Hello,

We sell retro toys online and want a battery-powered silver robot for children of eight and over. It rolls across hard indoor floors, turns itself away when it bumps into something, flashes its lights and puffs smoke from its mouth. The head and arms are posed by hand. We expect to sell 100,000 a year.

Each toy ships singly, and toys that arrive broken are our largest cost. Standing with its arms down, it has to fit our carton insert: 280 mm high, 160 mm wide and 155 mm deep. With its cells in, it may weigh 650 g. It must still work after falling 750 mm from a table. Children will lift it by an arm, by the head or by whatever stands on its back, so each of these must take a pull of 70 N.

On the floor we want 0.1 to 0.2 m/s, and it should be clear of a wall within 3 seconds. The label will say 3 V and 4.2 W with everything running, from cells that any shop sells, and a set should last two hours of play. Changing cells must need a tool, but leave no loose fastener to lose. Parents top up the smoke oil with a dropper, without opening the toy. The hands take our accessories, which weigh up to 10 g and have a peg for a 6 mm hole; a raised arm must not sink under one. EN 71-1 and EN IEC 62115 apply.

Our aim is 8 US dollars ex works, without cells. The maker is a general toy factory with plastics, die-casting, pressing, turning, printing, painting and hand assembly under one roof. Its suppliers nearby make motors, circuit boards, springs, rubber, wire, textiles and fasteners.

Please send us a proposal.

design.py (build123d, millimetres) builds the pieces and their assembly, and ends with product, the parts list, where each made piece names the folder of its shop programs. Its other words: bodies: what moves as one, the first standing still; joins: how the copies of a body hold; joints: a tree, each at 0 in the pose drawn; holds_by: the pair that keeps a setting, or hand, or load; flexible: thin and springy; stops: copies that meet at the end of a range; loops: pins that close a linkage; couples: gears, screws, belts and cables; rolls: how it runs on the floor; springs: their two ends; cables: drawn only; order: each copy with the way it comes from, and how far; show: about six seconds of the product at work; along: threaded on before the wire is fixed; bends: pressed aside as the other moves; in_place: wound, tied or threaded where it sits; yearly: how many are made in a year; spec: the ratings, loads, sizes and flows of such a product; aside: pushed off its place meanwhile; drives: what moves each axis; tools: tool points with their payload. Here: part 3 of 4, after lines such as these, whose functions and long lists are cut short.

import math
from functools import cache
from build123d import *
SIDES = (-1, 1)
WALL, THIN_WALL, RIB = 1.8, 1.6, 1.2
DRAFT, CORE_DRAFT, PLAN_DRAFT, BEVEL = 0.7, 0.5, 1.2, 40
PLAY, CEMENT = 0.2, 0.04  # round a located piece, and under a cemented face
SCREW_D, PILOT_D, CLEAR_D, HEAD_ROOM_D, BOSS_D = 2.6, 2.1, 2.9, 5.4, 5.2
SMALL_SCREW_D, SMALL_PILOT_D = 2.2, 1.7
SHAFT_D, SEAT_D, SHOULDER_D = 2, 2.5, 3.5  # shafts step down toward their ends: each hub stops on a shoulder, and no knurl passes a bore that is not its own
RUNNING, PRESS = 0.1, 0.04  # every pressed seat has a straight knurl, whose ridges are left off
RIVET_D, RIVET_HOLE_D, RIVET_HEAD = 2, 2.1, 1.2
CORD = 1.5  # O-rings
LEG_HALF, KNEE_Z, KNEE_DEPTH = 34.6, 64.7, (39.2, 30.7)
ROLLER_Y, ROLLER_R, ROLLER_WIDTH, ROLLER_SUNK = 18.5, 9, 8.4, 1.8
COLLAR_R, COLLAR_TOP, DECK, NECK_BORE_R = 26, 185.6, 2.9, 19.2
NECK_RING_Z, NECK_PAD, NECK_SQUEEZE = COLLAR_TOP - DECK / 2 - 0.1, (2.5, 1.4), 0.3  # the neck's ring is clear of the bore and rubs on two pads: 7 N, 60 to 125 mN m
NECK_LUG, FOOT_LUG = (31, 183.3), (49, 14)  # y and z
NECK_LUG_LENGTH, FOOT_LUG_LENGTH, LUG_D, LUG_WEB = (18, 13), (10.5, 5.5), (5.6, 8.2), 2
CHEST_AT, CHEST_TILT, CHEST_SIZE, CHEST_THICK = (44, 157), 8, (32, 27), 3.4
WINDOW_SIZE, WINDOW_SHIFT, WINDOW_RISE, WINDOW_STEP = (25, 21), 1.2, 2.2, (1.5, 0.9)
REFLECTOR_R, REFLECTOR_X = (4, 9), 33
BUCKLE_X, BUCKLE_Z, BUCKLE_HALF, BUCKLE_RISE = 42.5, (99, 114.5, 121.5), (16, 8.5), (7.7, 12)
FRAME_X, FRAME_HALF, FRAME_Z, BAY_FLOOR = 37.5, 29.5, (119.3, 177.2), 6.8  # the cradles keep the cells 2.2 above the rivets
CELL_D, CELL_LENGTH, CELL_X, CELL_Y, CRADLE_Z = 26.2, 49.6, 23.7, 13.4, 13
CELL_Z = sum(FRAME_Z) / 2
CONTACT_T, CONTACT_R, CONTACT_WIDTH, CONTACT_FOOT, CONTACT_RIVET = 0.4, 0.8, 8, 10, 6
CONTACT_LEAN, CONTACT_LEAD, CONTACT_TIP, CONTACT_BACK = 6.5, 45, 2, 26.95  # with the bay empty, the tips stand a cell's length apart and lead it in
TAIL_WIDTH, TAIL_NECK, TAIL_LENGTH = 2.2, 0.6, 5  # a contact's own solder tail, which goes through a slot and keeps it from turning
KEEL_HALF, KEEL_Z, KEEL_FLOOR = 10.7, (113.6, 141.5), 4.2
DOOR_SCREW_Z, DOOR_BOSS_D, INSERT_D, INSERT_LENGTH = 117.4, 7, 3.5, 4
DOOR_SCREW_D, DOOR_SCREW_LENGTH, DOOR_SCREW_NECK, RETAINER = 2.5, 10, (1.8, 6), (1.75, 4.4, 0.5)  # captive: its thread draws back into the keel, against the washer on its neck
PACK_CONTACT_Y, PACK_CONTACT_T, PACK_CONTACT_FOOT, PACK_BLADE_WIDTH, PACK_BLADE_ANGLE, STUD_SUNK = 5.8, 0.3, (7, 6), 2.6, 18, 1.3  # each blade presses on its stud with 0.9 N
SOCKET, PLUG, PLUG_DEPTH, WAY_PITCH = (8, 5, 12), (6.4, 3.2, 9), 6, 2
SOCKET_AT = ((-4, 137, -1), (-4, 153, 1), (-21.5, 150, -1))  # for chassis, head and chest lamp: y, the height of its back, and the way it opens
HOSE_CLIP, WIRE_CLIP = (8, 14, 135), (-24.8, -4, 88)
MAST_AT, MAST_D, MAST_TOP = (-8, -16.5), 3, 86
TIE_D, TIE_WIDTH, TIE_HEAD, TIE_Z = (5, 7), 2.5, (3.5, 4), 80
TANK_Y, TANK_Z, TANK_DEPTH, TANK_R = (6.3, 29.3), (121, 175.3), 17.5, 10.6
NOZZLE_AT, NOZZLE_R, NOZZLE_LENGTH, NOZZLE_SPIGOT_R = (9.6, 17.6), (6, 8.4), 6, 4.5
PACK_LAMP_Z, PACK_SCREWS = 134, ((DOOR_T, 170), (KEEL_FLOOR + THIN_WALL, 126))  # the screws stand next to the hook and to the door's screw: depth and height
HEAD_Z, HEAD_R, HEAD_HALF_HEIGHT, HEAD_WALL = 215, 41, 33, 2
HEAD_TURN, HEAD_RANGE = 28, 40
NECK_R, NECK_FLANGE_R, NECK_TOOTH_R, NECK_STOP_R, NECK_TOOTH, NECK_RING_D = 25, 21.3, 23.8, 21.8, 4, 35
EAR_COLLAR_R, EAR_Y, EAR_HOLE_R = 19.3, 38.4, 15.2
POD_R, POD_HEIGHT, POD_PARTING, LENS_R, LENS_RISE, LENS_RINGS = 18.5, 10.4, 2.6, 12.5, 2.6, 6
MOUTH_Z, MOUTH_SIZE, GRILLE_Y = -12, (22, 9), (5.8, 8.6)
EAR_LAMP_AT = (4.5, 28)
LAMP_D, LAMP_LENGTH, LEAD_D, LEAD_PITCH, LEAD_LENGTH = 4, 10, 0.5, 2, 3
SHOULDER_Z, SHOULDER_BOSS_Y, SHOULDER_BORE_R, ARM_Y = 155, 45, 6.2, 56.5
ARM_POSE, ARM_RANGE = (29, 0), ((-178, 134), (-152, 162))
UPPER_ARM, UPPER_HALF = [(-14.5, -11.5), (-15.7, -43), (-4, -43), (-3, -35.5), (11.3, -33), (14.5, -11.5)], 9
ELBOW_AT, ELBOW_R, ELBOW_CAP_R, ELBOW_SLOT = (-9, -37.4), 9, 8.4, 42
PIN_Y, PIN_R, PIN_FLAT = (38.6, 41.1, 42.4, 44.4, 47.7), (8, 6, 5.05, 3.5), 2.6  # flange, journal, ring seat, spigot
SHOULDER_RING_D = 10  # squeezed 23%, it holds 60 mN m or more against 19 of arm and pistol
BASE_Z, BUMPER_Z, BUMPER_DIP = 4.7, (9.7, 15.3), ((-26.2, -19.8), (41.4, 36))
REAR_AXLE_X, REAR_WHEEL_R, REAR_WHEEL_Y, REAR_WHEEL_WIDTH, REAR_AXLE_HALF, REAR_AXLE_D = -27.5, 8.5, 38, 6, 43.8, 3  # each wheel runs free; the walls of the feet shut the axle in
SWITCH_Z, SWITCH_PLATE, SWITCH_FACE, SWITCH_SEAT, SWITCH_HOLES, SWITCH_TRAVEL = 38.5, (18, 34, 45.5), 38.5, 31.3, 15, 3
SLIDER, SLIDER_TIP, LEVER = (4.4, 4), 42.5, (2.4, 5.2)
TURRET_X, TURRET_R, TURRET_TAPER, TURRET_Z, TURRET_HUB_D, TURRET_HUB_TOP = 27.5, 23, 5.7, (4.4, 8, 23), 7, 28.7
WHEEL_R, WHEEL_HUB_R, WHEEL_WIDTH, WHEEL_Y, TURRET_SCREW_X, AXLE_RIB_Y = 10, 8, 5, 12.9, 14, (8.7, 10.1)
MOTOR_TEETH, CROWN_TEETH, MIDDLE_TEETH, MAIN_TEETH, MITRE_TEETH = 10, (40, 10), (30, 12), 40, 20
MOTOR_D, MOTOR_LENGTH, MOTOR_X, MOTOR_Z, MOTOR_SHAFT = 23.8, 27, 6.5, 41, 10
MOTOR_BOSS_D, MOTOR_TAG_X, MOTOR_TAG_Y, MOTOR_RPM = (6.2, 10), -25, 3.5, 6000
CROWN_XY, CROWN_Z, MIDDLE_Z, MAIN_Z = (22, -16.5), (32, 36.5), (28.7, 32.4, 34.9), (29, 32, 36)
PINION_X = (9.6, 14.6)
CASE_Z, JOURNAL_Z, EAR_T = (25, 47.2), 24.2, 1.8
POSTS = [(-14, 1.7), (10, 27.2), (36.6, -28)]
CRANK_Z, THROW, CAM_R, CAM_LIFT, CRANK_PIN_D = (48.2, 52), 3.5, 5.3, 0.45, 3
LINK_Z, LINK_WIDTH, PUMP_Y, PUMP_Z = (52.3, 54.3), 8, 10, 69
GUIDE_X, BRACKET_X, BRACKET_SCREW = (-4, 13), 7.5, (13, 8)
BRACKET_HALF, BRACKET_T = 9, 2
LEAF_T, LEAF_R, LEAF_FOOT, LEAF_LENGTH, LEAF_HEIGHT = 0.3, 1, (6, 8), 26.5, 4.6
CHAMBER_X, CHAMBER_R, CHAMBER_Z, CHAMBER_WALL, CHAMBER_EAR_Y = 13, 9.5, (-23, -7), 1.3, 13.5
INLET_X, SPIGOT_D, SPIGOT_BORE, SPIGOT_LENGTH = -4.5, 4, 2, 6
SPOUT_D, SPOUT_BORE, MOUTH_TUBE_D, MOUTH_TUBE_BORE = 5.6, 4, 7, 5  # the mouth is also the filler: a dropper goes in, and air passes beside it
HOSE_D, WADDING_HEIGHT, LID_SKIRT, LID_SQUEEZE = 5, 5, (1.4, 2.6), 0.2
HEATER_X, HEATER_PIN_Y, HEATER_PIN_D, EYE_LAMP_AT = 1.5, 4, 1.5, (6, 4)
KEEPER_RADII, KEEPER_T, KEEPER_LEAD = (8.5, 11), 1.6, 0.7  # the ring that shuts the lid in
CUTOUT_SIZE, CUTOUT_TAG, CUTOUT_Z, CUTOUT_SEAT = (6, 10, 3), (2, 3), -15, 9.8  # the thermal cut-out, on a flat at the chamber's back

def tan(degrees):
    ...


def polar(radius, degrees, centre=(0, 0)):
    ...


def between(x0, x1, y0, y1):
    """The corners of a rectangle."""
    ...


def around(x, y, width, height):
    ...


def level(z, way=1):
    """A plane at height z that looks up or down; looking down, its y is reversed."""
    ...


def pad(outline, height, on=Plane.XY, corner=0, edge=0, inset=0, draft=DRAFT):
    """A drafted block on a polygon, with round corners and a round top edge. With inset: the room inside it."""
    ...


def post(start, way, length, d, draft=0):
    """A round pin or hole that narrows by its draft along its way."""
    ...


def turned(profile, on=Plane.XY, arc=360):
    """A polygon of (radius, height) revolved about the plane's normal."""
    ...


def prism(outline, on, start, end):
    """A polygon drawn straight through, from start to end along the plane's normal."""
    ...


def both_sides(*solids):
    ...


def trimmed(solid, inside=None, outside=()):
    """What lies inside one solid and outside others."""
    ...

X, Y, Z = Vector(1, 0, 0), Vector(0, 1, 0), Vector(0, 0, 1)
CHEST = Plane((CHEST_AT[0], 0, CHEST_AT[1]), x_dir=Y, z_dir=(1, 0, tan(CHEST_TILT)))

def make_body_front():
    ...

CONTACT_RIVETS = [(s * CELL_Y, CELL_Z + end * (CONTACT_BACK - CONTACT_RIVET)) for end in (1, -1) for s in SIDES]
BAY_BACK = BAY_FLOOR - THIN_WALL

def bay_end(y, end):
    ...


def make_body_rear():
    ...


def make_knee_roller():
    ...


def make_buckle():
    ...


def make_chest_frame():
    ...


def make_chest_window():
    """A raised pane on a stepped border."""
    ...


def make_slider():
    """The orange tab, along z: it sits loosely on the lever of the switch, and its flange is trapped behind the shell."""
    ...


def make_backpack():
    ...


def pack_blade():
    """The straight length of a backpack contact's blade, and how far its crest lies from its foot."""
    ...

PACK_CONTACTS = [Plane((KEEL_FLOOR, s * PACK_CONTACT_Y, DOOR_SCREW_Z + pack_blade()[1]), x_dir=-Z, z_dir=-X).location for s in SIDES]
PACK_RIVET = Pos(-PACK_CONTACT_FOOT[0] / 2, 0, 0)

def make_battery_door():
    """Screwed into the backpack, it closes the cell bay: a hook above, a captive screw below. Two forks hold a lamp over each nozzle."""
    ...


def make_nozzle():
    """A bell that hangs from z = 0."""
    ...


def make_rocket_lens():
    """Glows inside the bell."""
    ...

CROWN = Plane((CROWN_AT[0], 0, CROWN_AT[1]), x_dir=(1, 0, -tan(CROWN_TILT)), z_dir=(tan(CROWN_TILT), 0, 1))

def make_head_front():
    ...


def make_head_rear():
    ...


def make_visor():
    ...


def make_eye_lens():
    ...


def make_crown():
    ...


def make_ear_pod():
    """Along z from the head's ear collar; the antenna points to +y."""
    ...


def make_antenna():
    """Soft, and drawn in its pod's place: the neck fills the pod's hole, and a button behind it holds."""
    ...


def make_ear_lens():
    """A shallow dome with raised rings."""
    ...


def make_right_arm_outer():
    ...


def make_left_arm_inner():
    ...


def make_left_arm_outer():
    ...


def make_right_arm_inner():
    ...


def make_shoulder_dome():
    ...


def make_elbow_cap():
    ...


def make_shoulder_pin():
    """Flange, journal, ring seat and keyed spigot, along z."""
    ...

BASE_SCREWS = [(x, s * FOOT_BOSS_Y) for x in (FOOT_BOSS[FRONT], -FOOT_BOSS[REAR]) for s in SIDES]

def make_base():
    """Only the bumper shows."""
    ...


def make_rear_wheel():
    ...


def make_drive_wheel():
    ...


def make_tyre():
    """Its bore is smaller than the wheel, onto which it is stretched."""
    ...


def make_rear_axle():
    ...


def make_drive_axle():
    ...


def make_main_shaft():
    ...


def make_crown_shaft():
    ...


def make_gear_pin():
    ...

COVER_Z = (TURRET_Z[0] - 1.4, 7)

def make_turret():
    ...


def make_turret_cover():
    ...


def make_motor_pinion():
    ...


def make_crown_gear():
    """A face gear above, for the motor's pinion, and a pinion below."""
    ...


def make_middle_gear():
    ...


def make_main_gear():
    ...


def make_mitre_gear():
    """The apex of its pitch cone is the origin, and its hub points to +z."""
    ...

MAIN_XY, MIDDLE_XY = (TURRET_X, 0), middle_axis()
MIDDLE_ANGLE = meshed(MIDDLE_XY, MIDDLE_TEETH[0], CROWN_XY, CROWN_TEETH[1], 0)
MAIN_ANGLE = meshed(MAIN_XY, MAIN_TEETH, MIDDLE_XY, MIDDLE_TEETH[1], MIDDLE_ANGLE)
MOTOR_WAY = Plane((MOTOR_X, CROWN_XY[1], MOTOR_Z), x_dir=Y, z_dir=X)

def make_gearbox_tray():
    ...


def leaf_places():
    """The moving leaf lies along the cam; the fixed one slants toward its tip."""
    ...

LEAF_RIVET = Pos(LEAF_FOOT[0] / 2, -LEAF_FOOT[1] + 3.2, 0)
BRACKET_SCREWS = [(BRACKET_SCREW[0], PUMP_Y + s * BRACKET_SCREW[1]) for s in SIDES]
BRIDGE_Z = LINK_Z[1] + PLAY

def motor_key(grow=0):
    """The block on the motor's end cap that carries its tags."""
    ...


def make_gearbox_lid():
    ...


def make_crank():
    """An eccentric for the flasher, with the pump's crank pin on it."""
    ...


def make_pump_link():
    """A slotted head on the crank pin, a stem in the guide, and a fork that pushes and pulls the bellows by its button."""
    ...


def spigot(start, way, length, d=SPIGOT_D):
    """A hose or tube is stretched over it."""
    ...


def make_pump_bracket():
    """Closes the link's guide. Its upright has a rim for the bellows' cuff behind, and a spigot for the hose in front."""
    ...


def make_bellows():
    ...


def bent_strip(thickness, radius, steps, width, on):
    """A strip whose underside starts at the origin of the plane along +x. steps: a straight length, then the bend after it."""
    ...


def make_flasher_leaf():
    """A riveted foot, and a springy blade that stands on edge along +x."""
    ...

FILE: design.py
def contact_steps():
    """Foot, blade and lead-in of a cell contact, whose crest lies on the cell's axis."""
    outer, lean = CONTACT_R + CONTACT_T, math.radians(CONTACT_LEAN)
    blade = (CELL_X - BAY_FLOOR - outer * (1 + 2 * math.sin(lean))) / math.cos(lean)
    return [(CONTACT_FOOT - outer, 90 + CONTACT_LEAN), (blade, -CONTACT_LEAN - CONTACT_LEAD), (CONTACT_TIP, 0)]


def contact(y):
    """Its foot lies on z = 0 and its back at x = 0; the cell is toward -x."""
    strip = bent_strip(CONTACT_T, CONTACT_R, contact_steps(), CONTACT_WIDTH, Plane((-CONTACT_FOOT, y + CONTACT_WIDTH / 2, 0), x_dir=X, z_dir=-Y))
    return trimmed(strip, outside=[post((-CONTACT_RIVET, y, 0), Z, 1, RIVET_HOLE_D)])


def solder_tail(foot, thickness):
    """Bent down from the end of a contact's foot."""
    return bent_strip(thickness, CONTACT_R, [(TAIL_NECK, -90), (TAIL_LENGTH, 0)], TAIL_WIDTH, Plane((-foot, -TAIL_WIDTH / 2, 0), x_dir=-X, z_dir=Y))


def make_cell_contact():
    with BuildPart() as clip:
        add([contact(0), solder_tail(CONTACT_FOOT, CONTACT_T)])
    return clip.part


def pack_contact_steps():
    return [(TAIL_NECK, PACK_BLADE_ANGLE), (pack_blade()[0], -PACK_BLADE_ANGLE - 30), (1, 0)]


def make_pack_contact():
    """Lies in the door's keel, and wipes onto a stud in the body as the backpack is hooked on."""
    length, width = PACK_CONTACT_FOOT
    with BuildPart() as clip:
        with BuildSketch(), Locations(PACK_RIVET):
            Rectangle(length, width)
            Circle(RIVET_HOLE_D / 2, mode=Mode.SUBTRACT)
        extrude(amount=PACK_CONTACT_T)
        add(bent_strip(PACK_CONTACT_T, CONTACT_R, pack_contact_steps(), PACK_BLADE_WIDTH, Plane((0, PACK_BLADE_WIDTH / 2, 0), x_dir=X, z_dir=-Y)))
        add(solder_tail(length, PACK_CONTACT_T))
    return clip.part


def make_cell_bridge():
    with BuildPart() as bridge:
        add([contact(s * CELL_Y) for s in SIDES])
        add(prism(between(-CONTACT_FOOT, -3, CONTACT_WIDTH / 2 - CELL_Y, CELL_Y - CONTACT_WIDTH / 2), Plane.XY, 0, CONTACT_T))
    return bridge.part


# Smoke chamber, about its own upright axis, at the height of the head's centre

LID_TOP = CHAMBER_Z[1] + 2
KEEPER_Z = LID_TOP + PLAY


def chamber_form(inset=0):
    low, top = CHAMBER_Z
    return post((0, 0, top), -Z, top - low - inset, 2 * (CHAMBER_R - inset), 1)


def lid_keeper():
    """A ring on two legs over the chamber's rim; the soft lid is buttoned under it like a grommet."""
    (bore, outside), top, lean = KEEPER_RADII, KEEPER_Z + KEEPER_T, KEEPER_T * tan(DRAFT)
    ring = turned([(bore, KEEPER_Z), (outside, KEEPER_Z), (outside - lean, top), (bore + KEEPER_LEAD, top), (bore + lean, top - KEEPER_LEAD)])
    leg = pad(between(0, EAR_T, CHAMBER_R + PLAY, CHAMBER_EAR_Y), top - CHAMBER_Z[1], level(CHAMBER_Z[1]))
    return [ring, *both_sides(leg)]


def make_smoke_chamber():
    """Air comes up a standpipe, passes the heater and leaves by the spout; the oil stays below both. With the toy on its back, oil is dripped through the spout onto the wick."""
    low, top = CHAMBER_Z
    with BuildPart() as chamber:
        ear = pad(between(0, EAR_T, -CHAMBER_EAR_Y - 3, CHAMBER_EAR_Y + 3), top - MOUTH_Z + 3, level(top, -1), draft=0)
        seat = pad(around(0, CUTOUT_Z, CUTOUT_SIZE[0] + 1, CUTOUT_SIZE[1] + 1), CUTOUT_SEAT, Plane((0, 0, 0), x_dir=-Y, z_dir=-X))
        add([chamber_form(), ear, seat, spigot((CHAMBER_R - 1, 0, MOUTH_Z), X, SPIGOT_LENGTH + 1, SPOUT_D), spigot((INLET_X, 0, low + 0.5), -Z, SPIGOT_LENGTH + 0.5)])
        add(chamber_form(CHAMBER_WALL), mode=Mode.SUBTRACT)
        add(lid_keeper())
        add(post((INLET_X, 0, low + 1), Z, WADDING_HEIGHT + 2.5, SPIGOT_D + 0.6, 1))
        holes = [post((INLET_X, 0, low - SPIGOT_LENGTH), Z, 20, SPIGOT_BORE), post((CHAMBER_R - 3, 0, MOUTH_Z), X, 20, SPOUT_BORE)]
        add([*holes, *both_sides(post((-1, CHAMBER_EAR_Y, MOUTH_Z), X, 5, CLEAR_D))], mode=Mode.SUBTRACT)
    return chamber.part


def lamp_eye():
    x, z = EYE_LAMP_AT
    return post((x - 1.5, 0, z), X, 30, LAMP_D - LID_SQUEEZE)


def make_chamber_lid():
    """A soft bung, pushed into the chamber until its rim springs out under the ring. It seals on the wall and round the heater's pins, and grips the eye lamp above."""
    top, plug, (wall, depth) = CHAMBER_Z[1], CHAMBER_R - CHAMBER_WALL + LID_SQUEEZE, LID_SKIRT
    x, z = EYE_LAMP_AT
    with BuildPart() as lid:
        add(turned([(0, LID_TOP), (CHAMBER_R, LID_TOP), (CHAMBER_R, top), (plug, top), (plug, top - depth + 0.6), (plug - 0.5, top - depth), (plug - wall, top - depth), (plug - wall, top), (0, top)]))
        add(pad(around(x, 0, 3, LAMP_D + 3), z + 3.5 - LID_TOP, level(LID_TOP), draft=0.5))
        add([lamp_eye(), *(post((HEATER_X, s * HEATER_PIN_Y, top), Z, LID_TOP - top, HEATER_PIN_D - LID_SQUEEZE) for s in SIDES)], mode=Mode.SUBTRACT)
    return lid.part


def make_wadding():
    """A bought pad of glass fibre that holds the smoke oil."""
    with BuildPart() as wad:
        with BuildSketch():
            Circle(CHAMBER_R - CHAMBER_WALL - 0.3)
            with Locations((INLET_X - 3, 0)):
                SlotCenterToCenter(6, SPIGOT_D + 1, mode=Mode.SUBTRACT)
        extrude(amount=WADDING_HEIGHT)
    return wad.part


MOUTH_TUBE_X = (CHAMBER_X + CHAMBER_R + 0.5, 38.5)

def make_mouth_nozzle():
    with BuildPart() as tube:
        with BuildSketch():
            Circle(MOUTH_TUBE_D / 2)
            Circle(MOUTH_TUBE_BORE / 2, mode=Mode.SUBTRACT)
        extrude(amount=MOUTH_TUBE_X[1] - MOUTH_TUBE_X[0])
    return tube.part


# Bought parts


def tapping_screw(d, length):
    head, height = 1.9 * d, 0.83 * d
    with BuildPart() as screw:
        add(turned([(0, -length), (0.1 * d, -length), (d / 2, 0.8 * d - length), (d / 2, 0), (head / 2, 0), (head / 2, 0.58 * height), (0.34 * head, height), (0, height)]))
        add([prism(around(0, 0, *size), Plane.XY, height / 2, height) for size in ((d, 0.6), (0.6, d))], mode=Mode.SUBTRACT)
    return screw.part


def make_screw():
    return tapping_screw(SCREW_D, 8)


def make_long_screw():
    return tapping_screw(SCREW_D, 12)


def make_lid_screw():
    return tapping_screw(SCREW_D, 9.5)


def make_small_screw():
    return tapping_screw(SMALL_SCREW_D, 5)


def make_door_screw():
    """A pan head on a neck that is thinner than its thread."""
    r, (neck, free), end = DOOR_SCREW_D / 2, DOOR_SCREW_NECK, -DOOR_SCREW_LENGTH
    with BuildPart() as screw:
        add(turned([(0, end), (r - 0.3, end), (r, end + 0.3), (r, -free), (neck / 2, -free), (neck / 2, 0), (2 * r, 0), (2 * r, 1), (1.2 * r, 2.1), (0, 2.1)]))
        add([prism(around(0, 0, *size), Plane.XY, 1, 2.1) for size in ((2 * r, 0.6), (0.6, 2 * r))], mode=Mode.SUBTRACT)
    return screw.part


def sleeve(inner, outer, start, end):
    with BuildPart() as ring:
        with BuildSketch(Plane.XY.offset(start)):
            Circle(outer / 2)
            Circle(inner / 2, mode=Mode.SUBTRACT)
        extrude(amount=end - start)
    return ring.part


def make_retainer():
    """The door screw's thread is driven through it, and it closes again and grips the neck."""
    return sleeve(*RETAINER[:2], 0, RETAINER[2])


def make_insert():
    return sleeve(DOOR_SCREW_D, INSERT_D, -INSERT_LENGTH, 0)


def rivet(grip):
    r = RIVET_D / 2
    with BuildPart() as pin:
        with BuildSketch(Plane.XZ):
            with BuildLine():
                RadiusArc((0, RIVET_HEAD), (1.75, 0), 1.88)
                Polyline((1.75, 0), (r, 0), (r, -grip), (1.75, -grip))
                RadiusArc((1.75, -grip), (0, -grip - RIVET_HEAD), 1.88)
                Line((0, -grip - RIVET_HEAD), (0, RIVET_HEAD))
            make_face()
        revolve(axis=Axis.Z)
    return pin.part


def make_contact_rivet():
    return rivet(THIN_WALL + CONTACT_T)


def make_contact_stud():
    """A rivet: a contact bears on one head, and the wire is soldered to the other."""
    return rivet(THIN_WALL)


def make_plug(tight=0):
    """Three ways and a key, along z from the back of its socket. With tight: the hole that grips it."""
    start = SOCKET[2] - PLUG_DEPTH
    with BuildPart() as plug:
        with BuildSketch(Plane.XY.offset(start)):
            Rectangle(PLUG[0] - tight, PLUG[1] - tight)
            with Locations((0, -PLUG[1] / 2)):
                Rectangle(1.2, 0.8)
        extrude(amount=PLUG[2])
        add(prism(around(0, 0, PLUG[0] + 1.2, PLUG[1] + 1.2), Plane.XY, start + PLUG[2] - 1, start + PLUG[2]))
    return plug.part


def make_socket():
    """Its wires leave at z = 0, and the plug comes from +z."""
    with BuildPart() as socket:
        Box(*SOCKET, align=(Align.CENTER, Align.CENTER, Align.MIN))
        add(make_plug(PRESS), mode=Mode.SUBTRACT)
    return socket.part


def make_cable_tie():
    """Drawn tight round the mast and three wires, and cut off; it takes the pull on them."""
    inner, outer = (d / 2 for d in TIE_D)
    with BuildPart() as tie:
        with BuildSketch():
            Circle(outer)
            Circle(inner, mode=Mode.SUBTRACT)
            with Locations((outer - 0.5, 0)):
                Rectangle(*TIE_HEAD, align=(Align.MIN, Align.CENTER))
        extrude(amount=TIE_WIDTH)
    return tie.part


def make_leaf_rivet():
    return rivet(THIN_WALL + LEAF_T)


def o_ring(bore_d):
    with BuildPart() as ring:
        Torus((bore_d + CORD) / 2, CORD / 2)
    return ring.part


def make_shoulder_ring():
    return o_ring(SHOULDER_RING_D)


def make_neck_ring():
    return o_ring(NECK_RING_D)


MOTOR_TAG_TOP = MOTOR_D / 2 + 6


def make_motor():
    """Size 260: the shaft points to +z from the front face, and the tags to +y."""
    front, rear = MOTOR_BOSS_D
    with BuildPart() as motor:
        add(turned([(0, -MOTOR_LENGTH - 2), (rear / 2, -MOTOR_LENGTH - 2), (rear / 2, -MOTOR_LENGTH), (MOTOR_D / 2, -MOTOR_LENGTH), (MOTOR_D / 2, -1), (MOTOR_D / 2 - 1, 0), (front / 2, 0), (front / 2, 1.7), (0, 1.7)]))
        add(MOTOR_WAY.location.inverse() * motor_key())
        add([prism(between(s * MOTOR_TAG_Y - 1, s * MOTOR_TAG_Y + 1, 10, MOTOR_TAG_TOP), Plane.XY, MOTOR_TAG_X - 0.15, MOTOR_TAG_X + 0.15) for s in SIDES])
        add(post((0, 0, 2), -Z, MOTOR_LENGTH + 2, SHAFT_D + 0.06), mode=Mode.SUBTRACT)
    return motor.part


def make_motor_rotor():
    with BuildPart() as rotor:
        add(post((0, 0, MOTOR_SHAFT), -Z, MOTOR_SHAFT + MOTOR_LENGTH - 0.1, SHAFT_D))
    return rotor.part


def make_capacitor():
    """A ceramic disc whose legs lie on the motor's tags, along z from their tips."""
    with BuildPart() as disc:
        add(post((0, -0.9, 7.5), Y, 2.2, 5))
        for s in SIDES:
            add(prism([(s * x, z) for x, z in [(MOTOR_TAG_Y - 0.5, 0), (MOTOR_TAG_Y + 0.5, 0), (MOTOR_TAG_Y + 0.5, 4.4), (1.6, 7), (1, 6.3), (MOTOR_TAG_Y - 0.5, 4)]], Plane.XZ, -0.4, 0))
    return disc.part


SWITCH_TAG = (2.8, 6.5)


def make_switch():
    """A slide switch on a plate with two ears: the lever points to +z, and the tags to +y."""
    with BuildPart() as switch:
        add([prism(around(0, 0, SWITCH_HOLES + 4.5, 6), Plane.XY, -0.5, 0), prism(around(0, 0, 10.4, 6), Plane.XY, -5.5, -0.5)])
        add([prism(between(x - 0.8, x + 0.8, 3, SWITCH_TAG[1]), Plane.XY, -3.2, -2.8) for x in (-SWITCH_TAG[0], 0, SWITCH_TAG[0])])
        holes = [post((s * SWITCH_HOLES / 2, 0, 0), -Z, 0.5, 2.4) for s in SIDES]
        add([*holes, prism(around(0, 0, LEVER[0] + SWITCH_TRAVEL, LEVER[0] + 0.1), Plane.XY, -1, 0), prism(around(0, 0, LEVER[0] + SWITCH_TRAVEL + 2.2, 4.1), Plane.XY, -2.55, -0.95)], mode=Mode.SUBTRACT)
    return switch.part


def make_switch_lever():
    with BuildPart() as lever:
        add([prism(around(0, 0, LEVER[0], LEVER[0]), Plane.XY, -1, LEVER[1]), prism(around(0, 0, LEVER[0] + 2, 4), Plane.XY, -2.5, -1)])
    return lever.part


def make_fuse():
    """A radial resettable fuse, along z from the tip of its long leg."""
    with BuildPart() as fuse:
        add([post((2.5, -1.4, 10), Y, 2.4, 8), *(prism(between(x - 0.6, x + 0.6, z, 8), Plane.XZ, 0, 0.4) for x, z in ((0, 0), (5, 4.5)))])
    return fuse.part


def make_lamp():
    """A wire-ended bulb: the glass stands on z = 0, and its two leads point down."""
    with BuildPart() as lamp:
        Cylinder(LAMP_D / 2, LAMP_LENGTH, align=(Align.CENTER, Align.CENTER, Align.MIN))
        fillet(lamp.edges().sort_by(Axis.Z)[-1], LAMP_D / 2 - 0.2)
        add([post((s * LEAD_PITCH / 2, 0, 0), -Z, LEAD_LENGTH, LEAD_D) for s in SIDES])
    return lamp.part


HEATER_PIN_TOP = LID_TOP + 3


def make_heater():
    """Resistance wire wound on a glass wick between two pins; the wick's tail stands on the wadding."""
    wad = CHAMBER_Z[0] + CHAMBER_WALL + WADDING_HEIGHT
    with BuildPart() as heater:
        add([post((0, s * HEATER_PIN_Y, MOUTH_Z - 1), Z, HEATER_PIN_TOP - MOUTH_Z + 1, HEATER_PIN_D) for s in SIDES])
        add([post((0, -HEATER_PIN_Y - 1, MOUTH_Z - 1), Y, 2 * HEATER_PIN_Y + 2, 2.6), post((0, 0, wad), Z, MOUTH_Z - 1 - wad, 2)])
    return heater.part


def make_thermal_cutout():
    """A bimetal switch that lies on z = 0, with a tag at each end along y."""
    (width, length, thick), (tag, reach) = CUTOUT_SIZE, CUTOUT_TAG
    with BuildPart() as cutout:
        add(prism(around(0, 0, width, length), Plane.XY, 0, thick))
        add(prism(around(0, 0, tag, length + 2 * reach), Plane.XY, thick / 2 - 0.15, thick / 2 + 0.15))
    return cutout.part


def make_cell():
    """IEC R14, from its minus end at z = 0."""
    with BuildPart() as cell:
        add(turned([(0, 0), (CELL_D / 2 - 0.8, 0), (CELL_D / 2, 0.8), (CELL_D / 2, CELL_LENGTH - 2.4), (CELL_D / 2 - 0.8, CELL_LENGTH - 1.6), (3.3, CELL_LENGTH - 1.6), (3.3, CELL_LENGTH), (0, CELL_LENGTH)]))
    return cell.part


# Places

ROUND = Location((0, 0, 0), (0, 0, 180))
HALVES = (Location(), ROUND)
PACK = ROUND * Pos(FRAME_X, 0, 0)
HEAD = Location((0, 0, HEAD_Z), (0, 0, HEAD_TURN))
CHAMBER = HEAD * Pos(CHAMBER_X, 0, 0)
CUTOUT = CHAMBER * Plane((-CUTOUT_SEAT, 0, CUTOUT_Z), x_dir=-Y, z_dir=-X).location
EARS = [HEAD * Plane((0, s * EAR_Y, 0), x_dir=X * -s, z_dir=Y * s).location for s in SIDES]
ARMS = [Plane((0, s * ARM_Y, SHOULDER_Z), x_dir=X, z_dir=-Y).location * Rot(0, 0, pose) for s, pose in zip(SIDES, ARM_POSE)]
DOMES = [ARMS[0], ARMS[1] * Rot(0, 180, 0)]
PINS = [arm * Rot(flip, 0, 0) * Pos(0, 0, PIN_Y[0] - ARM_Y) for arm, flip in zip(ARMS, (0, 180))]
TURRET = Pos(TURRET_X, 0, 0)
SWITCH = ROUND * Plane((SWITCH_SEAT, 0, SWITCH_Z), x_dir=Y, z_dir=X).location
FUSE = SWITCH * Pos(0, SWITCH_TAG[1] - 3, -2.8) * Rot(-90, 0, 0)
CAPACITOR = MOTOR_WAY.location * Pos(0, MOTOR_TAG_TOP - 3, MOTOR_TAG_X - 0.15) * Rot(-90, 0, 0)
LAMPS = [  # eyes, right ear, left ear, chest, rockets
    CHAMBER * Plane((EYE_LAMP_AT[0] - 3, 0, EYE_LAMP_AT[1]), x_dir=Y, z_dir=X).location,
    *(HEAD * Plane((-EAR_LAMP_AT[0], s * (EAR_LAMP_AT[1] - 3), 0), x_dir=X, z_dir=Y * s).location for s in SIDES),
    Plane((REFLECTOR_X - 3.8, 0, CHEST_AT[1]), x_dir=Y, z_dir=X).location,
    *(PACK * Plane((NOZZLE_AT[0], s * NOZZLE_AT[1], PACK_LAMP_Z), x_dir=X, z_dir=-Z).location for s in SIDES)]
CELL_CONTACTS = [ROUND * bay_end(s * CELL_Y, 1) for s in SIDES]  # plus, minus
STUDS = [ROUND * Plane((FRAME_X - STUD_SUNK, s * PACK_CONTACT_Y, DOOR_SCREW_Z), z_dir=X).location for s in SIDES]  # flashed plus, minus
SOCKETS = [Plane((SOCKET[1] / 2 - BAY_BACK, y, z), x_dir=Y * way, z_dir=Z * way).location for y, z, way in SOCKET_AT]
TIE = Pos(MAST_AT[0] + (TIE_D[0] - MAST_D) / 2, MAST_AT[1], TIE_Z) * Rot(0, 0, 180)
FLIP = Rot(180, 0, 0)


def toward(point, way):
    """Stands a piece's z along a way."""
    return Plane(point, z_dir=way).location


if __name__ == "__main__":
    screw, lamp, roller, mitre, tyre = make_screw(), make_lamp(), make_knee_roller(), make_mitre_gear(), make_tyre()
    pod, antenna, ear_lens, dome, elbow_cap, pin, ring = make_ear_pod(), make_antenna(), make_ear_lens(), make_shoulder_dome(), make_elbow_cap(), make_shoulder_pin(), make_shoulder_ring()
    nozzle, rocket_lens, rear_wheel, leaf, cell = make_nozzle(), make_rocket_lens(), make_rear_wheel(), make_flasher_leaf(), make_cell()
    assembly = Compound(children=[
        Location() * make_body_front(),  # Body front-1
        ROUND * make_body_rear(),  # Body rear-1
        *[half * Pos(depth - ROLLER_SUNK, s * ROLLER_Y, KNEE_Z) * roller for half, depth in zip(HALVES, KNEE_DEPTH) for s in SIDES],  # Knee roller
        Plane.YZ.offset(BUCKLE_X).location * make_buckle(),  # Buckle-1
        CHEST.location * make_chest_frame(),  # Chest frame-1
        CHEST.location * Pos(0, WINDOW_SHIFT, CHEST_THICK - 1) * make_chest_window(),  # Chest window-1
        *[toward((-LUG_WEB, s * y, z), -X) * screw for y, z in (NECK_LUG, FOOT_LUG) for s in SIDES],  # Screw
        PACK * make_backpack(),  # Backpack-1
        PACK * make_battery_door(),  # Battery door-1
        *[PACK * Pos(NOZZLE_AT[0], s * NOZZLE_AT[1], TANK_Z[0]) * nozzle for s in SIDES],  # Nozzle
        *[PACK * Pos(NOZZLE_AT[0], s * NOZZLE_AT[1], TANK_Z[0] - 1.4) * rocket_lens for s in SIDES],  # Rocket lens
        PACK * toward((KEEL_FLOOR + THIN_WALL, 0, DOOR_SCREW_Z), X) * make_door_screw(),  # Door screw-1
        PACK * toward((KEEL_FLOOR, 0, DOOR_SCREW_Z), -X) * make_retainer(),  # Retainer-1
        PACK * toward((0, 0, DOOR_SCREW_Z), X) * make_insert(),  # Insert-1
        *[PACK * place * make_pack_contact() for place in PACK_CONTACTS],  # Pack contact
        *[place * make_contact_stud() for place in STUDS],  # Contact stud
        *[place * make_cell_contact() for place in CELL_CONTACTS],  # Cell contact
        ROUND * bay_end(0, -1) * make_cell_bridge(),  # Cell bridge-1
        *[ROUND * toward((BAY_FLOOR + CONTACT_T, y, z), X) * make_contact_rivet() for y, z in CONTACT_RIVETS],  # Contact rivet
        *[place * make_socket() for place in SOCKETS],  # Socket
        *[place * make_plug() for place in SOCKETS],  # Plug
        TIE * make_cable_tie(),  # Cable tie-1
        *[ROUND * toward((CELL_X, s * CELL_Y, CELL_Z + s * CELL_LENGTH / 2), Z * -s) * cell for s in SIDES],  # Cell
        SWITCH * make_switch(),  # Switch-1
        SWITCH * Pos(SWITCH_TRAVEL / 2, 0, 0) * make_switch_lever(),  # Switch lever-1
        SWITCH * Pos(SWITCH_TRAVEL / 2, 0, 0) * make_slider(),  # Slider-1
        *[SWITCH * Pos(s * SWITCH_HOLES / 2, 0, -0.5) * FLIP * make_small_screw() for s in SIDES],  # Small screw
        FUSE * make_fuse(),  # Fuse-1
        HEAD * make_head_front(),  # Head front-1
        HEAD * ROUND * make_head_rear(),  # Head rear-1
        HEAD * make_visor(),  # Visor-1
        HEAD * make_eye_lens(),  # Eye lens-1
        HEAD * CROWN.location * make_crown(),  # Crown-1
        *[ear * pod for ear in EARS],  # Ear pod
        *[ear * antenna for ear in EARS],  # Antenna
        *[ear * Pos(0, 0, POD_HEIGHT - 1) * ear_lens for ear in EARS],  # Ear lens
        Pos(0, 0, NECK_RING_Z) * make_neck_ring(),  # Neck ring-1
        CHAMBER * make_smoke_chamber(),  # Smoke chamber-1
        CHAMBER * make_chamber_lid(),  # Chamber lid-1
        CHAMBER * Pos(0, 0, CHAMBER_Z[0] + CHAMBER_WALL) * make_wadding(),  # Wadding-1
        CHAMBER * Pos(HEATER_X, 0, 0) * make_heater(),  # Heater-1
        HEAD * toward((MOUTH_TUBE_X[0], 0, MOUTH_Z), X) * make_mouth_nozzle(),  # Mouth nozzle-1
        CUTOUT * make_thermal_cutout(),  # Thermal cutout-1
        *[CHAMBER * toward((0, s * CHAMBER_EAR_Y, MOUTH_Z), -X) * screw for s in SIDES],  # Screw
        *[place * lamp for place in LAMPS],  # Lamp
        ARMS[0] * make_right_arm_outer(),  # Right arm outer-1
        ARMS[0] * make_right_arm_inner(),  # Right arm inner-1
        ARMS[1] * make_left_arm_outer(),  # Left arm outer-1
        ARMS[1] * make_left_arm_inner(),  # Left arm inner-1
        *[place * dome for place in DOMES],  # Shoulder dome
        *[place * Pos(-s * ELBOW_AT[0], ELBOW_AT[1], UPPER_HALF + 0.5) * Rot(0, 0, -s * ELBOW_SLOT) * elbow_cap for s, place in zip(SIDES, DOMES)],  # Elbow cap
        *[place * pin for place in PINS],  # Shoulder pin
        *[place * Pos(0, 0, (PIN_Y[2] + PIN_Y[3]) / 2 - PIN_Y[0]) * ring for place in PINS],  # Shoulder ring
        *[place * Pos(0, 0, PIN_Y[3] - PIN_Y[0] - 1.3) * FLIP * make_long_screw() for place in PINS],  # Long screw
        Location() * make_base(),  # Base-1
        *[toward((*at, BASE_Z), -Z) * screw for at in BASE_SCREWS],  # Screw
        toward((REAR_AXLE_X, 0, REAR_WHEEL_R), Y) * make_rear_axle(),  # Rear axle-1
        *[toward((REAR_AXLE_X, s * REAR_WHEEL_Y, REAR_WHEEL_R), Y) * rear_wheel for s in SIDES],  # Rear wheel
        TURRET * make_turret(),  # Turret-1
        TURRET * make_turret_cover(),  # Turret cover-1
        *[TURRET * toward((s * TURRET_SCREW_X, 0, COVER_Z[1] - 1.4), -Z) * screw for s in SIDES],  # Screw
        TURRET * toward((0, 0, WHEEL_R), -Y) * make_drive_axle(),  # Drive axle-1
        *[TURRET * toward((0, s * WHEEL_Y, WHEEL_R), Y) * make_drive_wheel() for s in SIDES],  # Drive wheel
        *[TURRET * toward((0, s * WHEEL_Y, WHEEL_R), Y) * tyre for s in SIDES],  # Tyre
        TURRET * Pos(0, 0, WHEEL_R) * mitre,  # Mitre gear-1
        TURRET * Pos(0, 0, WHEEL_R) * Rot(90, 0, 180 / MITRE_TEETH) * mitre,  # Mitre gear-2
        TURRET * make_main_shaft(),  # Main shaft-1
        TURRET * Rot(0, 0, MAIN_ANGLE) * make_main_gear(),  # Main gear-1
        TURRET * make_crank(),  # Crank-1
        Location() * make_gearbox_tray(),  # Gearbox tray-1
        Location() * make_gearbox_lid(),  # Gearbox lid-1
        *[Pos(*at, MOTOR_Z + EAR_T) * make_lid_screw() for at in POSTS],  # Lid screw
        Pos(*MIDDLE_XY) * Rot(0, 0, MIDDLE_ANGLE) * make_middle_gear(),  # Middle gear-1
        Pos(*MIDDLE_XY) * make_gear_pin(),  # Gear pin-1
        Pos(*CROWN_XY) * make_crown_gear(),  # Crown gear-1
        Pos(*CROWN_XY) * make_crown_shaft(),  # Crown shaft-1
        MOTOR_WAY.location * make_motor(),  # Motor-1
        MOTOR_WAY.location * make_motor_rotor(),  # Motor rotor-1
        MOTOR_WAY.location * Pos(0, 0, PINION_X[0] - MOTOR_X) * make_motor_pinion(),  # Motor pinion-1
        CAPACITOR * make_capacitor(),  # Capacitor-1
        Location() * make_pump_link(),  # Pump link-1
        Location() * make_pump_bracket(),  # Pump bracket-1
        toward((BRACKET_X, PUMP_Y, PUMP_Z), X) * make_bellows(),  # Bellows-1
        *[Pos(*at, BRIDGE_Z + THIN_WALL) * screw for at in BRACKET_SCREWS],  # Screw
        *[PACK * toward((x, 0, z), -X) * screw for x, (_, z) in zip((0, KEEL_FLOOR), PACK_SCREWS)],  # Screw
        *[place * leaf for place in leaf_places()],  # Flasher leaf
        *[place * LEAF_RIVET * Pos(0, 0, LEAF_T) * make_leaf_rivet() for place in leaf_places()],  # Leaf rivet
        *[PACK * place * PACK_RIVET * Pos(0, 0, PACK_CONTACT_T) * make_leaf_rivet() for place in PACK_CONTACTS],  # Leaf rivet
    ])


def made(name, material, finish, **more):
    return {name: {"folder": name.lower().replace(" ", "_"), "material": material, "finish": finish, **more}}


def several(names, material, finish):
    return {name: piece for each in names for name, piece in made(each, material, finish).items()}


def copies(name, *numbers):
    return [f"{name}-{n}" for n in numbers]


def at(place, *point):
    return list((place * Pos(*point)).position)


def way(place, direction):
    return list((place * Pos(direction)).position - place.position)


def put(names, direction=None, travel=30):
    names = [names] if isinstance(names, str) else names
    return {"put": names} if direction is None else {"put": names, "from": list(direction), "travel": travel}


def group(name, *steps):
    return {"group": name, "steps": list(steps)}


def arm_steps(n, side):
    out, name = Y * SIDES[n - 1], side.capitalize()
    return [group(f"{side} pin", put(f"Shoulder pin-{n}"), put(f"Shoulder ring-{n}", out, 10)),
            group(f"{side} arm", put(f"{name} arm inner-1"), put(f"{name} arm outer-1", out), put(f"Elbow cap-{n}", out, 10), put(f"Shoulder dome-{n}", out, 40), put(f"@{side} pin", -out, 15), put(f"Long screw-{n}", -out))]


FACE = Vector(way(HEAD, X))
SILVER, BLACK, WHITE = "silver paint", "black plastic", "white plastic"
MOTOR = "brushed can motor 260, 3 V 0.4 A 6000 rpm 1 mNm, knurled shaft"
SLIDE_SWITCH = "slide switch SPDT 2 A 6 V"


def lead(finish, start, *stations, d=1):
    """A wire from a terminal through points to a terminal. The ends are (point, way); a point from on_head() turns with the head."""
    (first, leaving), (last, arriving) = start, stations[-1]
    route = [first, *stations[:-1], last]
    points = [Vector(*p[:3]) for p in route]
    ways = [Vector(leaving), *((b - a).normalized() + (c - b).normalized() for a, b, c in zip(points, points[1:], points[2:])), Vector(arriving)]
    return {"d": d, "finish": finish, "through": [["head" if len(p) > 3 else "frame", list(p[:3]), list(w.normalized())] for p, w in zip(route, ways)]}


def on_head(*point):
    return (*at(HEAD, *point), "head")


def lamp_lead(n, s, leaving=False):
    """The end of one lead of a lamp, and the way into it or out of it."""
    point = at(LAMPS[n - 1], s * LEAD_PITCH / 2, 0, -LEAD_LENGTH)
    return (*point, "head") if n <= 3 else point, way(LAMPS[n - 1], -Z if leaving else Z)


def motor_tag(s, direction):
    return at(MOTOR_WAY.location, s * MOTOR_TAG_Y, MOTOR_TAG_TOP - 1, MOTOR_TAG_X + 0.15), direction


def leaf_rivet(n, direction):
    return at(leaf_places()[n] * LEAF_RIVET, 0, 0, LEAF_T + RIVET_HEAD), direction


def heater_pin(s, direction):
    return on_head(CHAMBER_X + HEATER_X, s * HEATER_PIN_Y, HEATER_PIN_TOP), direction


def cutout_tag(s, direction):
    """On the outer face of the upper or lower tag."""
    return on_head(CHAMBER_X - CUTOUT_SEAT - CUTOUT_SIZE[2] / 2 - 0.15, 0, CUTOUT_Z + s * (CUTOUT_SIZE[1] / 2 + CUTOUT_TAG[1] - 1)), direction


def tail(place, foot, thickness, direction):
    """Where a wire is soldered to a contact's tail."""
    return at(place, -foot - TAIL_NECK - CONTACT_R - thickness, 0, -TAIL_LENGTH), direction


def terminal(n, lane, on_plug=False, leaving=False):
    """One way of a socket or of its plug; lanes count along y."""
    opens = SOCKET_AT[n][2]
    out = Z * (opens if on_plug else -opens)
    return at(SOCKETS[n], lane * opens * WAY_PITCH, 0, (SOCKET[2] - PLUG_DEPTH + PLUG[2]) * on_plug), out if leaving else -out


def stud(n):
    return at(STUDS[n], 0, 0, -THIN_WALL - RIVET_HEAD), -X


def up_the_mast(lane):
    """Through the tie, and on to the chassis' plug with 10 mm to spare."""
    x, y = polar(TIE_D[0] / 2 - 0.55, 36 * lane, tuple(TIE.position)[:2])
    return [(x, y, TIE_Z - 5), (x, y, TIE_Z + 7), (4, y + 1.5 * lane - 2, 101), (-2, SOCKET_AT[CHASSIS][0] + WAY_PITCH * lane - 1, 115), terminal(CHASSIS, lane, True)]


def in_clip(n):
    x, y, z = WIRE_CLIP
    return [(x + 0.55 * n, y, z + rise) for rise in (-3, 3)]


def in_pack(*points):
    return [at(PACK, *point) for point in points]


CHASSIS, IN_HEAD, IN_CHEST = 0, 1, 2
MINUS, FLASHED, SWITCHED = -1, 0, 1
PLUS_TAIL, MINUS_TAIL = (tail(place, CONTACT_FOOT, CONTACT_T, -Z) for place in CELL_CONTACTS)
RED, DARK, YELLOW = "red plastic", "black plastic", "yellow plastic"
HOT_RED, HOT_DARK = "red silicone", "black silicone"  # the wires on the heater's pins and on its cut-out

# One rail: 3 V from two C cells in series, 1.4 A at most, in 26 AWG wire (2.2 A). Plus runs through the 1.6 A fuse to the 2 A switch, which is the only stop.
# The switch feeds the motor (0.4 A), the heater (0.4 A, through its thermal cut-out) and the flasher leaves; these feed six lamps in parallel (0.1 A each). There is no board or sensor.
# The rear shell carries the fixed harness, with two wires on a terminal at most. Chassis, head and chest lamp each have a keyed 2 A plug, which is
# joined while the body is still open. The backpack takes its 0.2 A from two studs, so no wire enters the cell bay.
CABLES = [
    # Rear shell
    lead(RED, PLUS_TAIL, (-2.5, 9.5, 152), (-3, 7.5, 135), (-3, 7.5, 120), (-9, 7, 111), (-21, -1.5, 100), *in_clip(1)[::-1], (-24.5, -5.5, 64), (-23.5, -5, 52), (at(FUSE, 5, -0.4, 5.5), -X)),  # cells to fuse
    lead(RED, (at(SWITCH, -SWITCH_TAG[0], SWITCH_TAG[1] - 1, -3.2), X), (-23, 2, 50), (-25.5, -2.5, 66), *in_clip(-1), (-23, -4, 101), (-9, 0, 112), (-1, 5, 122), (-1, 6, 137.5), (-2, 2, 141), terminal(CHASSIS, SWITCHED)),  # switch to the sockets
    *(lead(finish, terminal(CHASSIS, lane, leaving=True), terminal(IN_HEAD, lane)) for finish, lane in ((DARK, MINUS), (YELLOW, FLASHED), (RED, SWITCHED))),  # socket to socket
    lead(DARK, MINUS_TAIL, (-1.5, -15, 152), (-2, -10, 148.5), terminal(IN_HEAD, MINUS)),  # cells to the sockets
    lead(DARK, MINUS_TAIL, (-2, -17, 157), terminal(IN_CHEST, 1)),  # cells to the chest's socket
    lead(YELLOW, terminal(IN_HEAD, FLASHED, leaving=True), (1, -5, 147.5), (4.5, -11, 149.5), (4, -18, 156), (0, -21.5, 156), terminal(IN_CHEST, 0)),  # on to the chest's socket
    lead(YELLOW, terminal(CHASSIS, FLASHED, leaving=True), (0.5, -3, 141), (5.5, 0, 138), (3.5, 2, 122), (-4, 3, 116), (-20, 5.5, 117), stud(0)),  # to the backpack's studs
    lead(DARK, terminal(CHASSIS, MINUS, leaving=True), (1, -7.5, 141.5), (5.5, -9, 138.5), (3, -10, 122), (-4, -10, 116), (-20, -6.5, 117), stud(1)),
    # Chassis
    lead(RED, motor_tag(1, X), (-12, -13, 62), (-6.5, -13.5, 68), *up_the_mast(SWITCHED)),  # motor to plug
    lead(DARK, motor_tag(-1, X), (-12, -20, 62), (-6.5, -19.5, 68), *up_the_mast(MINUS)),
    lead(RED, motor_tag(1, X), (-6, -11.5, 56), (7, -10, 55), leaf_rivet(0, -Z)),  # motor to flasher
    lead(YELLOW, leaf_rivet(1, Z), (10, -19, 56), (-1, -17, 58), *up_the_mast(FLASHED)),  # flasher to plug
    # Chest lamp: its loops let the front shell stand 60 off, and can hang no lower than the belt
    *(lead(finish, terminal(IN_CHEST, lane, True, True), (2, -21.5 + 2 * lane, 126 + lane), (12, -24 + 2 * lane, 126 + lane), (16, -26 + 2 * lane, 146), (14, -15, 163 - 2 * lane), (16, -3 + pole, 159 - lane), lamp_lead(4, pole))
      for finish, lane, pole in ((YELLOW, 0, 1), (DARK, 1, -1))),
    # Head
    lead(HOT_RED, terminal(IN_HEAD, SWITCHED, True, True), (0, 1, 176), on_head(-2, 3, -29), cutout_tag(-1, FACE)),  # plug to cut-out
    lead(HOT_RED, cutout_tag(1, -FACE), on_head(-1.5, 2.5, -4), on_head(5, 5, 2), on_head(11, 4.5, 2.5), heater_pin(1, -Z)),  # cut-out to heater
    lead(HOT_DARK, terminal(IN_HEAD, MINUS, True, True), (1, -9, 176), on_head(-3, -6, -30), on_head(-2, -5, -6), on_head(5, -5, 2), on_head(11, -4.5, 2.5), heater_pin(-1, -Z)),
    lead(YELLOW, terminal(IN_HEAD, FLASHED, True, True), (0.5, -4, 176), on_head(-5, 0, -30), on_head(-4, 1, -4), on_head(2, 1, 3.8), lamp_lead(1, 1)),  # plug to eye lamp
    lead(HOT_DARK, heater_pin(-1, Z), on_head(12.5, -7, 4), on_head(5, -8.5, 5), on_head(3, -3.5, 3.5), on_head(7.5, 0, 3.5), lamp_lead(1, -1)),  # heater to eye lamp
    *(lead(finish, lamp_lead(1, pole, True), on_head(6, pole + side * 2, 6 + pole), on_head(-1 - side * pole, side * 10, 5 + pole), on_head(-EAR_LAMP_AT[0] + pole, side * 17, 0.6), lamp_lead(n, pole))
      for n, side in ((2, -1), (3, 1)) for finish, pole in ((YELLOW, 1), (DARK, -1))),  # eye lamp to ear lamps
    # Backpack: from each contact to the near lamp, and on to the other
    *(lead(finish, tail(PACK * place, PACK_CONTACT_FOOT[0], PACK_CONTACT_T, Z), *in_pack((7.5, 5.5 * s, 144), (5.5, 8 * s, 146), (5.5, 12 * s, 145.5), (9 - s, 17 * s, 139.5)), lamp_lead(n, -s))
      for finish, place, s, n in zip((YELLOW, DARK), PACK_CONTACTS, SIDES, (5, 6))),

    *(lead(finish, lamp_lead(5, pole, True), *in_pack(*((x + 0.7 * pole, y, z) for x, y, z in ((8, -15, 146), (4.4, -7, 150), (4.4, 7, 150), (8, 15, 146)))), lamp_lead(6, pole))
      for finish, pole in ((YELLOW, 1), (DARK, -1))),
    lead("white silicone", ((BRACKET_X + BRACKET_T + SPIGOT_LENGTH, PUMP_Y, PUMP_Z), X), (27, PUMP_Y, 74), (32, PUMP_Y, 88), (29, 11, 98), (12, 13, 113),
         *((*HOSE_CLIP[:2], HOSE_CLIP[2] + rise) for rise in (-8, 0, 8)), (8, 12, 164), (on_head(CHAMBER_X + INLET_X, 0, CHAMBER_Z[0] - SPIGOT_LENGTH), Z), d=HOSE_D),
]

# The chassis is laid into the open rear shell this far below its place, and pushed home once the front shell and its screws have passed over its bumper.
CHASSIS_LOW = [0, 0, -10]
CHASSIS_COPIES = [
    *(f"{name}-1" for name in ("Base", "Rear axle", "Turret", "Turret cover", "Drive axle", "Main shaft", "Main gear", "Crank", "Gearbox tray", "Gearbox lid", "Middle gear", "Gear pin", "Crown gear", "Crown shaft",
                               "Motor", "Motor rotor", "Motor pinion", "Capacitor", "Pump link", "Pump bracket", "Bellows", "Cable tie")),
    *(copy for name in ("Rear wheel", "Drive wheel", "Tyre", "Mitre gear", "Flasher leaf", "Leaf rivet") for copy in copies(name, 1, 2)), *copies("Lid screw", 1, 2, 3), *copies("Screw", 11, 12, 13, 14)]

product = {
    "name": "Smoking bump-and-go toy robot",
    "yearly": 100000,
    "pieces": {
        **made("Head front", "ABS", SILVER, inside="#34342c plastic"),
        **made("Head rear", "ABS", SILVER, inside="#34342c plastic"),
        **several(["Body front", "Body rear", "Right arm outer", "Right arm inner", "Left arm outer", "Left arm inner"], "ABS", SILVER),
        **several(["Knee roller", "Buckle", "Chest frame", "Backpack", "Battery door", "Nozzle", "Visor", "Crown", "Ear pod", "Shoulder dome", "Elbow cap", "Base"], "ABS", BLACK),
        **several(["Gearbox tray", "Gearbox lid"], "PA6", WHITE),
        **made("Pump bracket", "ABS", WHITE),
        **made("Slider", "ABS", "#ff6a28 plastic"),
        **made("Chest window", "PS", "#2a168c plastic"),
        **made("Ear lens", "PS", "#0c9a40 plastic"),
        **several(["Eye lens", "Rocket lens"], "PS", "#a01420 plastic"),
        **several(["Turret", "Turret cover", "Motor pinion", "Crown gear", "Middle gear", "Main gear", "Mitre gear", "Crank", "Pump link", "Shoulder pin"], "acetal (POM)", WHITE),
        **several(["Rear wheel", "Drive wheel"], "PP", BLACK),
        **made("Tyre", "rubber NR", "black rubber"),
        **several(["Rear axle", "Drive axle", "Main shaft", "Crown shaft", "Gear pin"], "cold-heading steel C10C", "nickel"),
        **made("Smoke chamber", "PPS-GF40", BLACK),
        **several(["Chamber lid", "Mouth nozzle"], "silicone", "white silicone"),
        **made("Antenna", "silicone", "black silicone"),
        **made("Bellows", "rubber NBR", "black rubber"),
        **made("Cell contact", "phosphor bronze", "nickel", flexible=True),
        **made("Cell bridge", "phosphor bronze", "nickel", flexible=True),
        **made("Pack contact", "phosphor bronze", "nickel", flexible=True),
        **made("Flasher leaf", "phosphor bronze", "silver", flexible=True),
        "Screw": {"bought": "TAPPING 2.6x8"},
        "Lid screw": {"bought": "TAPPING 2.6x9.5"},
        "Long screw": {"bought": "TAPPING 2.6x12"},
        "Small screw": {"bought": "TAPPING 2.2x5"},
        "Contact rivet": {"bought": "RIVET 2x2", "material": "brass C260", "finish": "brass"},
        "Contact stud": {"bought": "RIVET 2x1.6", "material": "brass C260", "finish": "nickel"},
        "Door screw": {"bought": "captive pan-head screw M2.5 x 10, neck 1.8 x 6", "material": "steel", "finish": "zinc steel", "grams": 0.5,
                       "threads": [{"male": True, "d": DOOR_SCREW_D, "pitch": 0.45, "from": [0, 0, -DOOR_SCREW_NECK[1]], "to": [0, 0, -DOOR_SCREW_LENGTH]}]},
        "Retainer": {"bought": "nylon retaining washer for M2.5", "material": "PA6", "finish": WHITE, "grams": 0.01, "flexible": True},
        "Insert": {"bought": "INSERT M2.5x4"},
        "Socket": {"bought": "keyed wire-to-wire socket, 3 ways, 2 mm pitch, 2 A", "material": "PA6", "finish": WHITE, "grams": 0.4},
        "Plug": {"bought": "keyed wire-to-wire plug, 3 ways, 2 mm pitch, 2 A", "material": "PA6", "finish": WHITE, "grams": 0.2},
        "Cable tie": {"bought": "nylon cable tie 2.5 x 100", "finish": WHITE, "grams": 0.1},
        "Leaf rivet": {"bought": "RIVET 2x1.9", "material": "brass C260", "finish": "brass"},
        "Shoulder ring": {"bought": "ORING 10x1.5"},
        "Neck ring": {"bought": "ORING 35x1.5"},
        "Motor": {"bought": MOTOR, "finish": "zinc steel", "material": "steel", "grams": 29},
        "Motor rotor": {"bought": MOTOR, "finish": "steel", "material": "steel", "grams": 0.9},
        "Capacitor": {"bought": "ceramic disc capacitor 100 nF 50 V", "finish": "#c88a3c plastic", "grams": 0.2},
        "Switch": {"bought": SLIDE_SWITCH, "finish": "zinc steel", "grams": 1},
        "Switch lever": {"bought": SLIDE_SWITCH, "finish": BLACK, "grams": 0.1},
        "Fuse": {"bought": "resettable fuse 1.6 A 16 V", "finish": "#d8b020 plastic", "grams": 0.4},
        "Lamp": {"bought": "wire-ended filament bulb 3 V 0.3 W", "finish": "clear", "material": "glass", "grams": 0.3},
        "Heater": {"bought": "smoke element 3 V 1.1 W, 8 ohm wire on a glass wick", "finish": "steel", "grams": 0.4},
        "Thermal cutout": {"bought": "self-resetting bimetal cut-out 2 A, 10 x 6 x 3, opening temperature from the temperature tests", "finish": "zinc steel", "grams": 0.5},
        "Wadding": {"bought": "glass-fibre wadding for smoke units, 16 x 5", "finish": "white felt", "material": "glass", "grams": 0.1},
        "Cell": {"bought": "alkaline C cell LR14 1.5 V", "finish": "#30343c paint", "grams": 67},
    },
    "bodies": {
        "frame": ["Body front-1", "Body rear-1", "Base-1"],
        "head": ["Head front-1", "Head rear-1", "Visor-1", "Eye lens-1", "Crown-1", *copies("Ear pod", 1, 2), *copies("Antenna", 1, 2), *copies("Ear lens", 1, 2), "Neck ring-1", "Smoke chamber-1", "Chamber lid-1", "Wadding-1", "Heater-1",
                 "Mouth nozzle-1", "Thermal cutout-1", *copies("Screw", 5, 6), *copies("Lamp", 1, 2, 3)],
        **{f"{side.lower()} arm": [f"{side} arm outer-1", f"{side} arm inner-1", *(f"{name}-{n}" for name in ("Shoulder dome", "Elbow cap", "Shoulder pin", "Shoulder ring", "Long screw"))] for n, side in ((1, "Right"), (2, "Left"))},
        "slider": ["Slider-1", "Switch lever-1"],
        "right rear wheel": ["Rear wheel-1"],
        "left rear wheel": ["Rear wheel-2"],
        "turret": ["Turret-1", "Turret cover-1", *copies("Screw", 11, 12)],
        "axle": ["Drive axle-1", *copies("Drive wheel", 1, 2), *copies("Tyre", 1, 2), "Mitre gear-2"],
        "main shaft": ["Main shaft-1", "Mitre gear-1", "Main gear-1", "Crank-1"],
        "middle gear": ["Middle gear-1"],
        "crown gear": ["Crown gear-1"],
        "rotor": ["Motor rotor-1", "Motor pinion-1"],
        "pump link": ["Pump link-1"],
    },
    "joins": [
        *([f"Knee roller-{n}", "Body front-1" if n < 3 else "Body rear-1", "glue"] for n in (1, 2, 3, 4)),
        *([a, b, "glue"] for a, b in [
            ("Buckle-1", "Body front-1"), ("Chest frame-1", "Body front-1"), ("Chest window-1", "Chest frame-1"), ("Head rear-1", "Head front-1"), ("Visor-1", "Head front-1"),
            ("Eye lens-1", "Visor-1"), ("Crown-1", "Head front-1"), ("Right arm outer-1", "Right arm inner-1"), ("Left arm outer-1", "Left arm inner-1"), ("Elbow cap-1", "Right arm outer-1"), ("Elbow cap-2", "Left arm outer-1"),
            ("Bellows-1", "Pump bracket-1"), ("Thermal cutout-1", "Smoke chamber-1"), ("Lamp-2", "Head rear-1"), ("Lamp-3", "Head rear-1"), ("Lamp-4", "Body front-1"), ("Lamp-5", "Battery door-1"), ("Lamp-6", "Battery door-1")]),
        *(join for n in (1, 2) for join in ([f"Nozzle-{n}", "Backpack-1", "glue"], [f"Rocket lens-{n}", f"Nozzle-{n}", "glue"], [f"Ear lens-{n}", f"Ear pod-{n}", "glue"], [f"Antenna-{n}", f"Ear pod-{n}", "press"])),
        *([a, b, "press"] for a, b in [  # the tyres and the mouth nozzle are stretched on, and the insert is pressed in hot
            ("Drive wheel-1", "Drive axle-1"), ("Drive wheel-2", "Drive axle-1"), ("Mitre gear-2", "Drive axle-1"), ("Tyre-1", "Drive wheel-1"), ("Tyre-2", "Drive wheel-2"),
            ("Mitre gear-1", "Main shaft-1"), ("Main gear-1", "Main shaft-1"), ("Crank-1", "Main shaft-1"), ("Motor pinion-1", "Motor rotor-1"), ("Gear pin-1", "Gearbox tray-1"), ("Crown shaft-1", "Gearbox tray-1"),
            ("Mouth nozzle-1", "Smoke chamber-1"), ("Chamber lid-1", "Smoke chamber-1"), ("Heater-1", "Chamber lid-1"), ("Lamp-1", "Chamber lid-1"), ("Insert-1", "Body rear-1"), ("Retainer-1", "Door screw-1")]),
        *(join for n in (1, 2, 3) for join in ([f"Socket-{n}", "Body rear-1", "glue"], [f"Plug-{n}", f"Socket-{n}", "press"])),
        ["Cable tie-1", "Gearbox lid-1", "tie"],
        ["Capacitor-1", "Motor-1", "solder"],
        ["Fuse-1", "Switch-1", "solder"],
    ],
    "joints": [
        {"name": "neck", "type": "hinge", "on": "frame", "moves": "head", "at": [0, 0, COLLAR_TOP - DECK / 2], "axis": [0, 0, 1], "range": [-HEAD_RANGE - HEAD_TURN, HEAD_RANGE - HEAD_TURN], "holds_by": ["Neck ring-1", "Body front-1"]},
        *({"name": f"{side} shoulder", "type": "hinge", "on": "frame", "moves": f"{side} arm", "at": [0, s * PIN_Y[2], SHOULDER_Z], "axis": [0, -1, 0], "range": [end - pose for end in ARM_RANGE[n - 1]],
           "holds_by": [f"Shoulder ring-{n}", "Body front-1"]} for n, side, s, pose in zip((1, 2), ("right", "left"), SIDES, ARM_POSE)),
        {"name": "switch", "type": "slide", "on": "frame", "moves": "slider", "at": at(SWITCH, SWITCH_TRAVEL / 2, 0, 0), "axis": [0, 1, 0], "range": [0, SWITCH_TRAVEL]},
        *({"name": f"{side} rear wheel", "type": "hinge", "on": "frame", "moves": f"{side} rear wheel", "at": [REAR_AXLE_X, s * REAR_WHEEL_Y, REAR_WHEEL_R], "axis": [0, 1, 0]} for side, s in zip(("right", "left"), SIDES)),
        {"name": "main shaft", "type": "hinge", "on": "frame", "moves": "main shaft", "at": [*MAIN_XY, CASE_Z[1]], "axis": [0, 0, 1]},
        # Shaft, turret and axle make a differential. The floor holds the turret on its heading while both wheels grip; when a bump stops the toy,
        # the turret swings round and steers away. Its angle is counted from the main shaft here, though it also bears in the gearbox tray
        {"name": "swivel", "type": "hinge", "on": "main shaft", "moves": "turret", "at": [*MAIN_XY, CASE_Z[0]], "axis": [0, 0, -1]},
        {"name": "drive axle", "type": "hinge", "on": "turret", "moves": "axle", "at": [TURRET_X, 0, WHEEL_R], "axis": [0, 1, 0]},
        {"name": "middle gear", "type": "hinge", "on": "frame", "moves": "middle gear", "at": [*MIDDLE_XY, MIDDLE_Z[1]], "axis": [0, 0, 1]},
        {"name": "crown gear", "type": "hinge", "on": "frame", "moves": "crown gear", "at": [*CROWN_XY, CROWN_Z[1]], "axis": [0, 0, 1]},
        {"name": "motor", "type": "hinge", "on": "frame", "moves": "rotor", "at": list(MOTOR_WAY.origin), "axis": [1, 0, 0]},
        {"name": "pump", "type": "slide", "on": "frame", "moves": "pump link", "at": [BRACKET_X, PUMP_Y, sum(LINK_Z) / 2], "axis": [1, 0, 0], "range": [-THROW, THROW]},
    ],
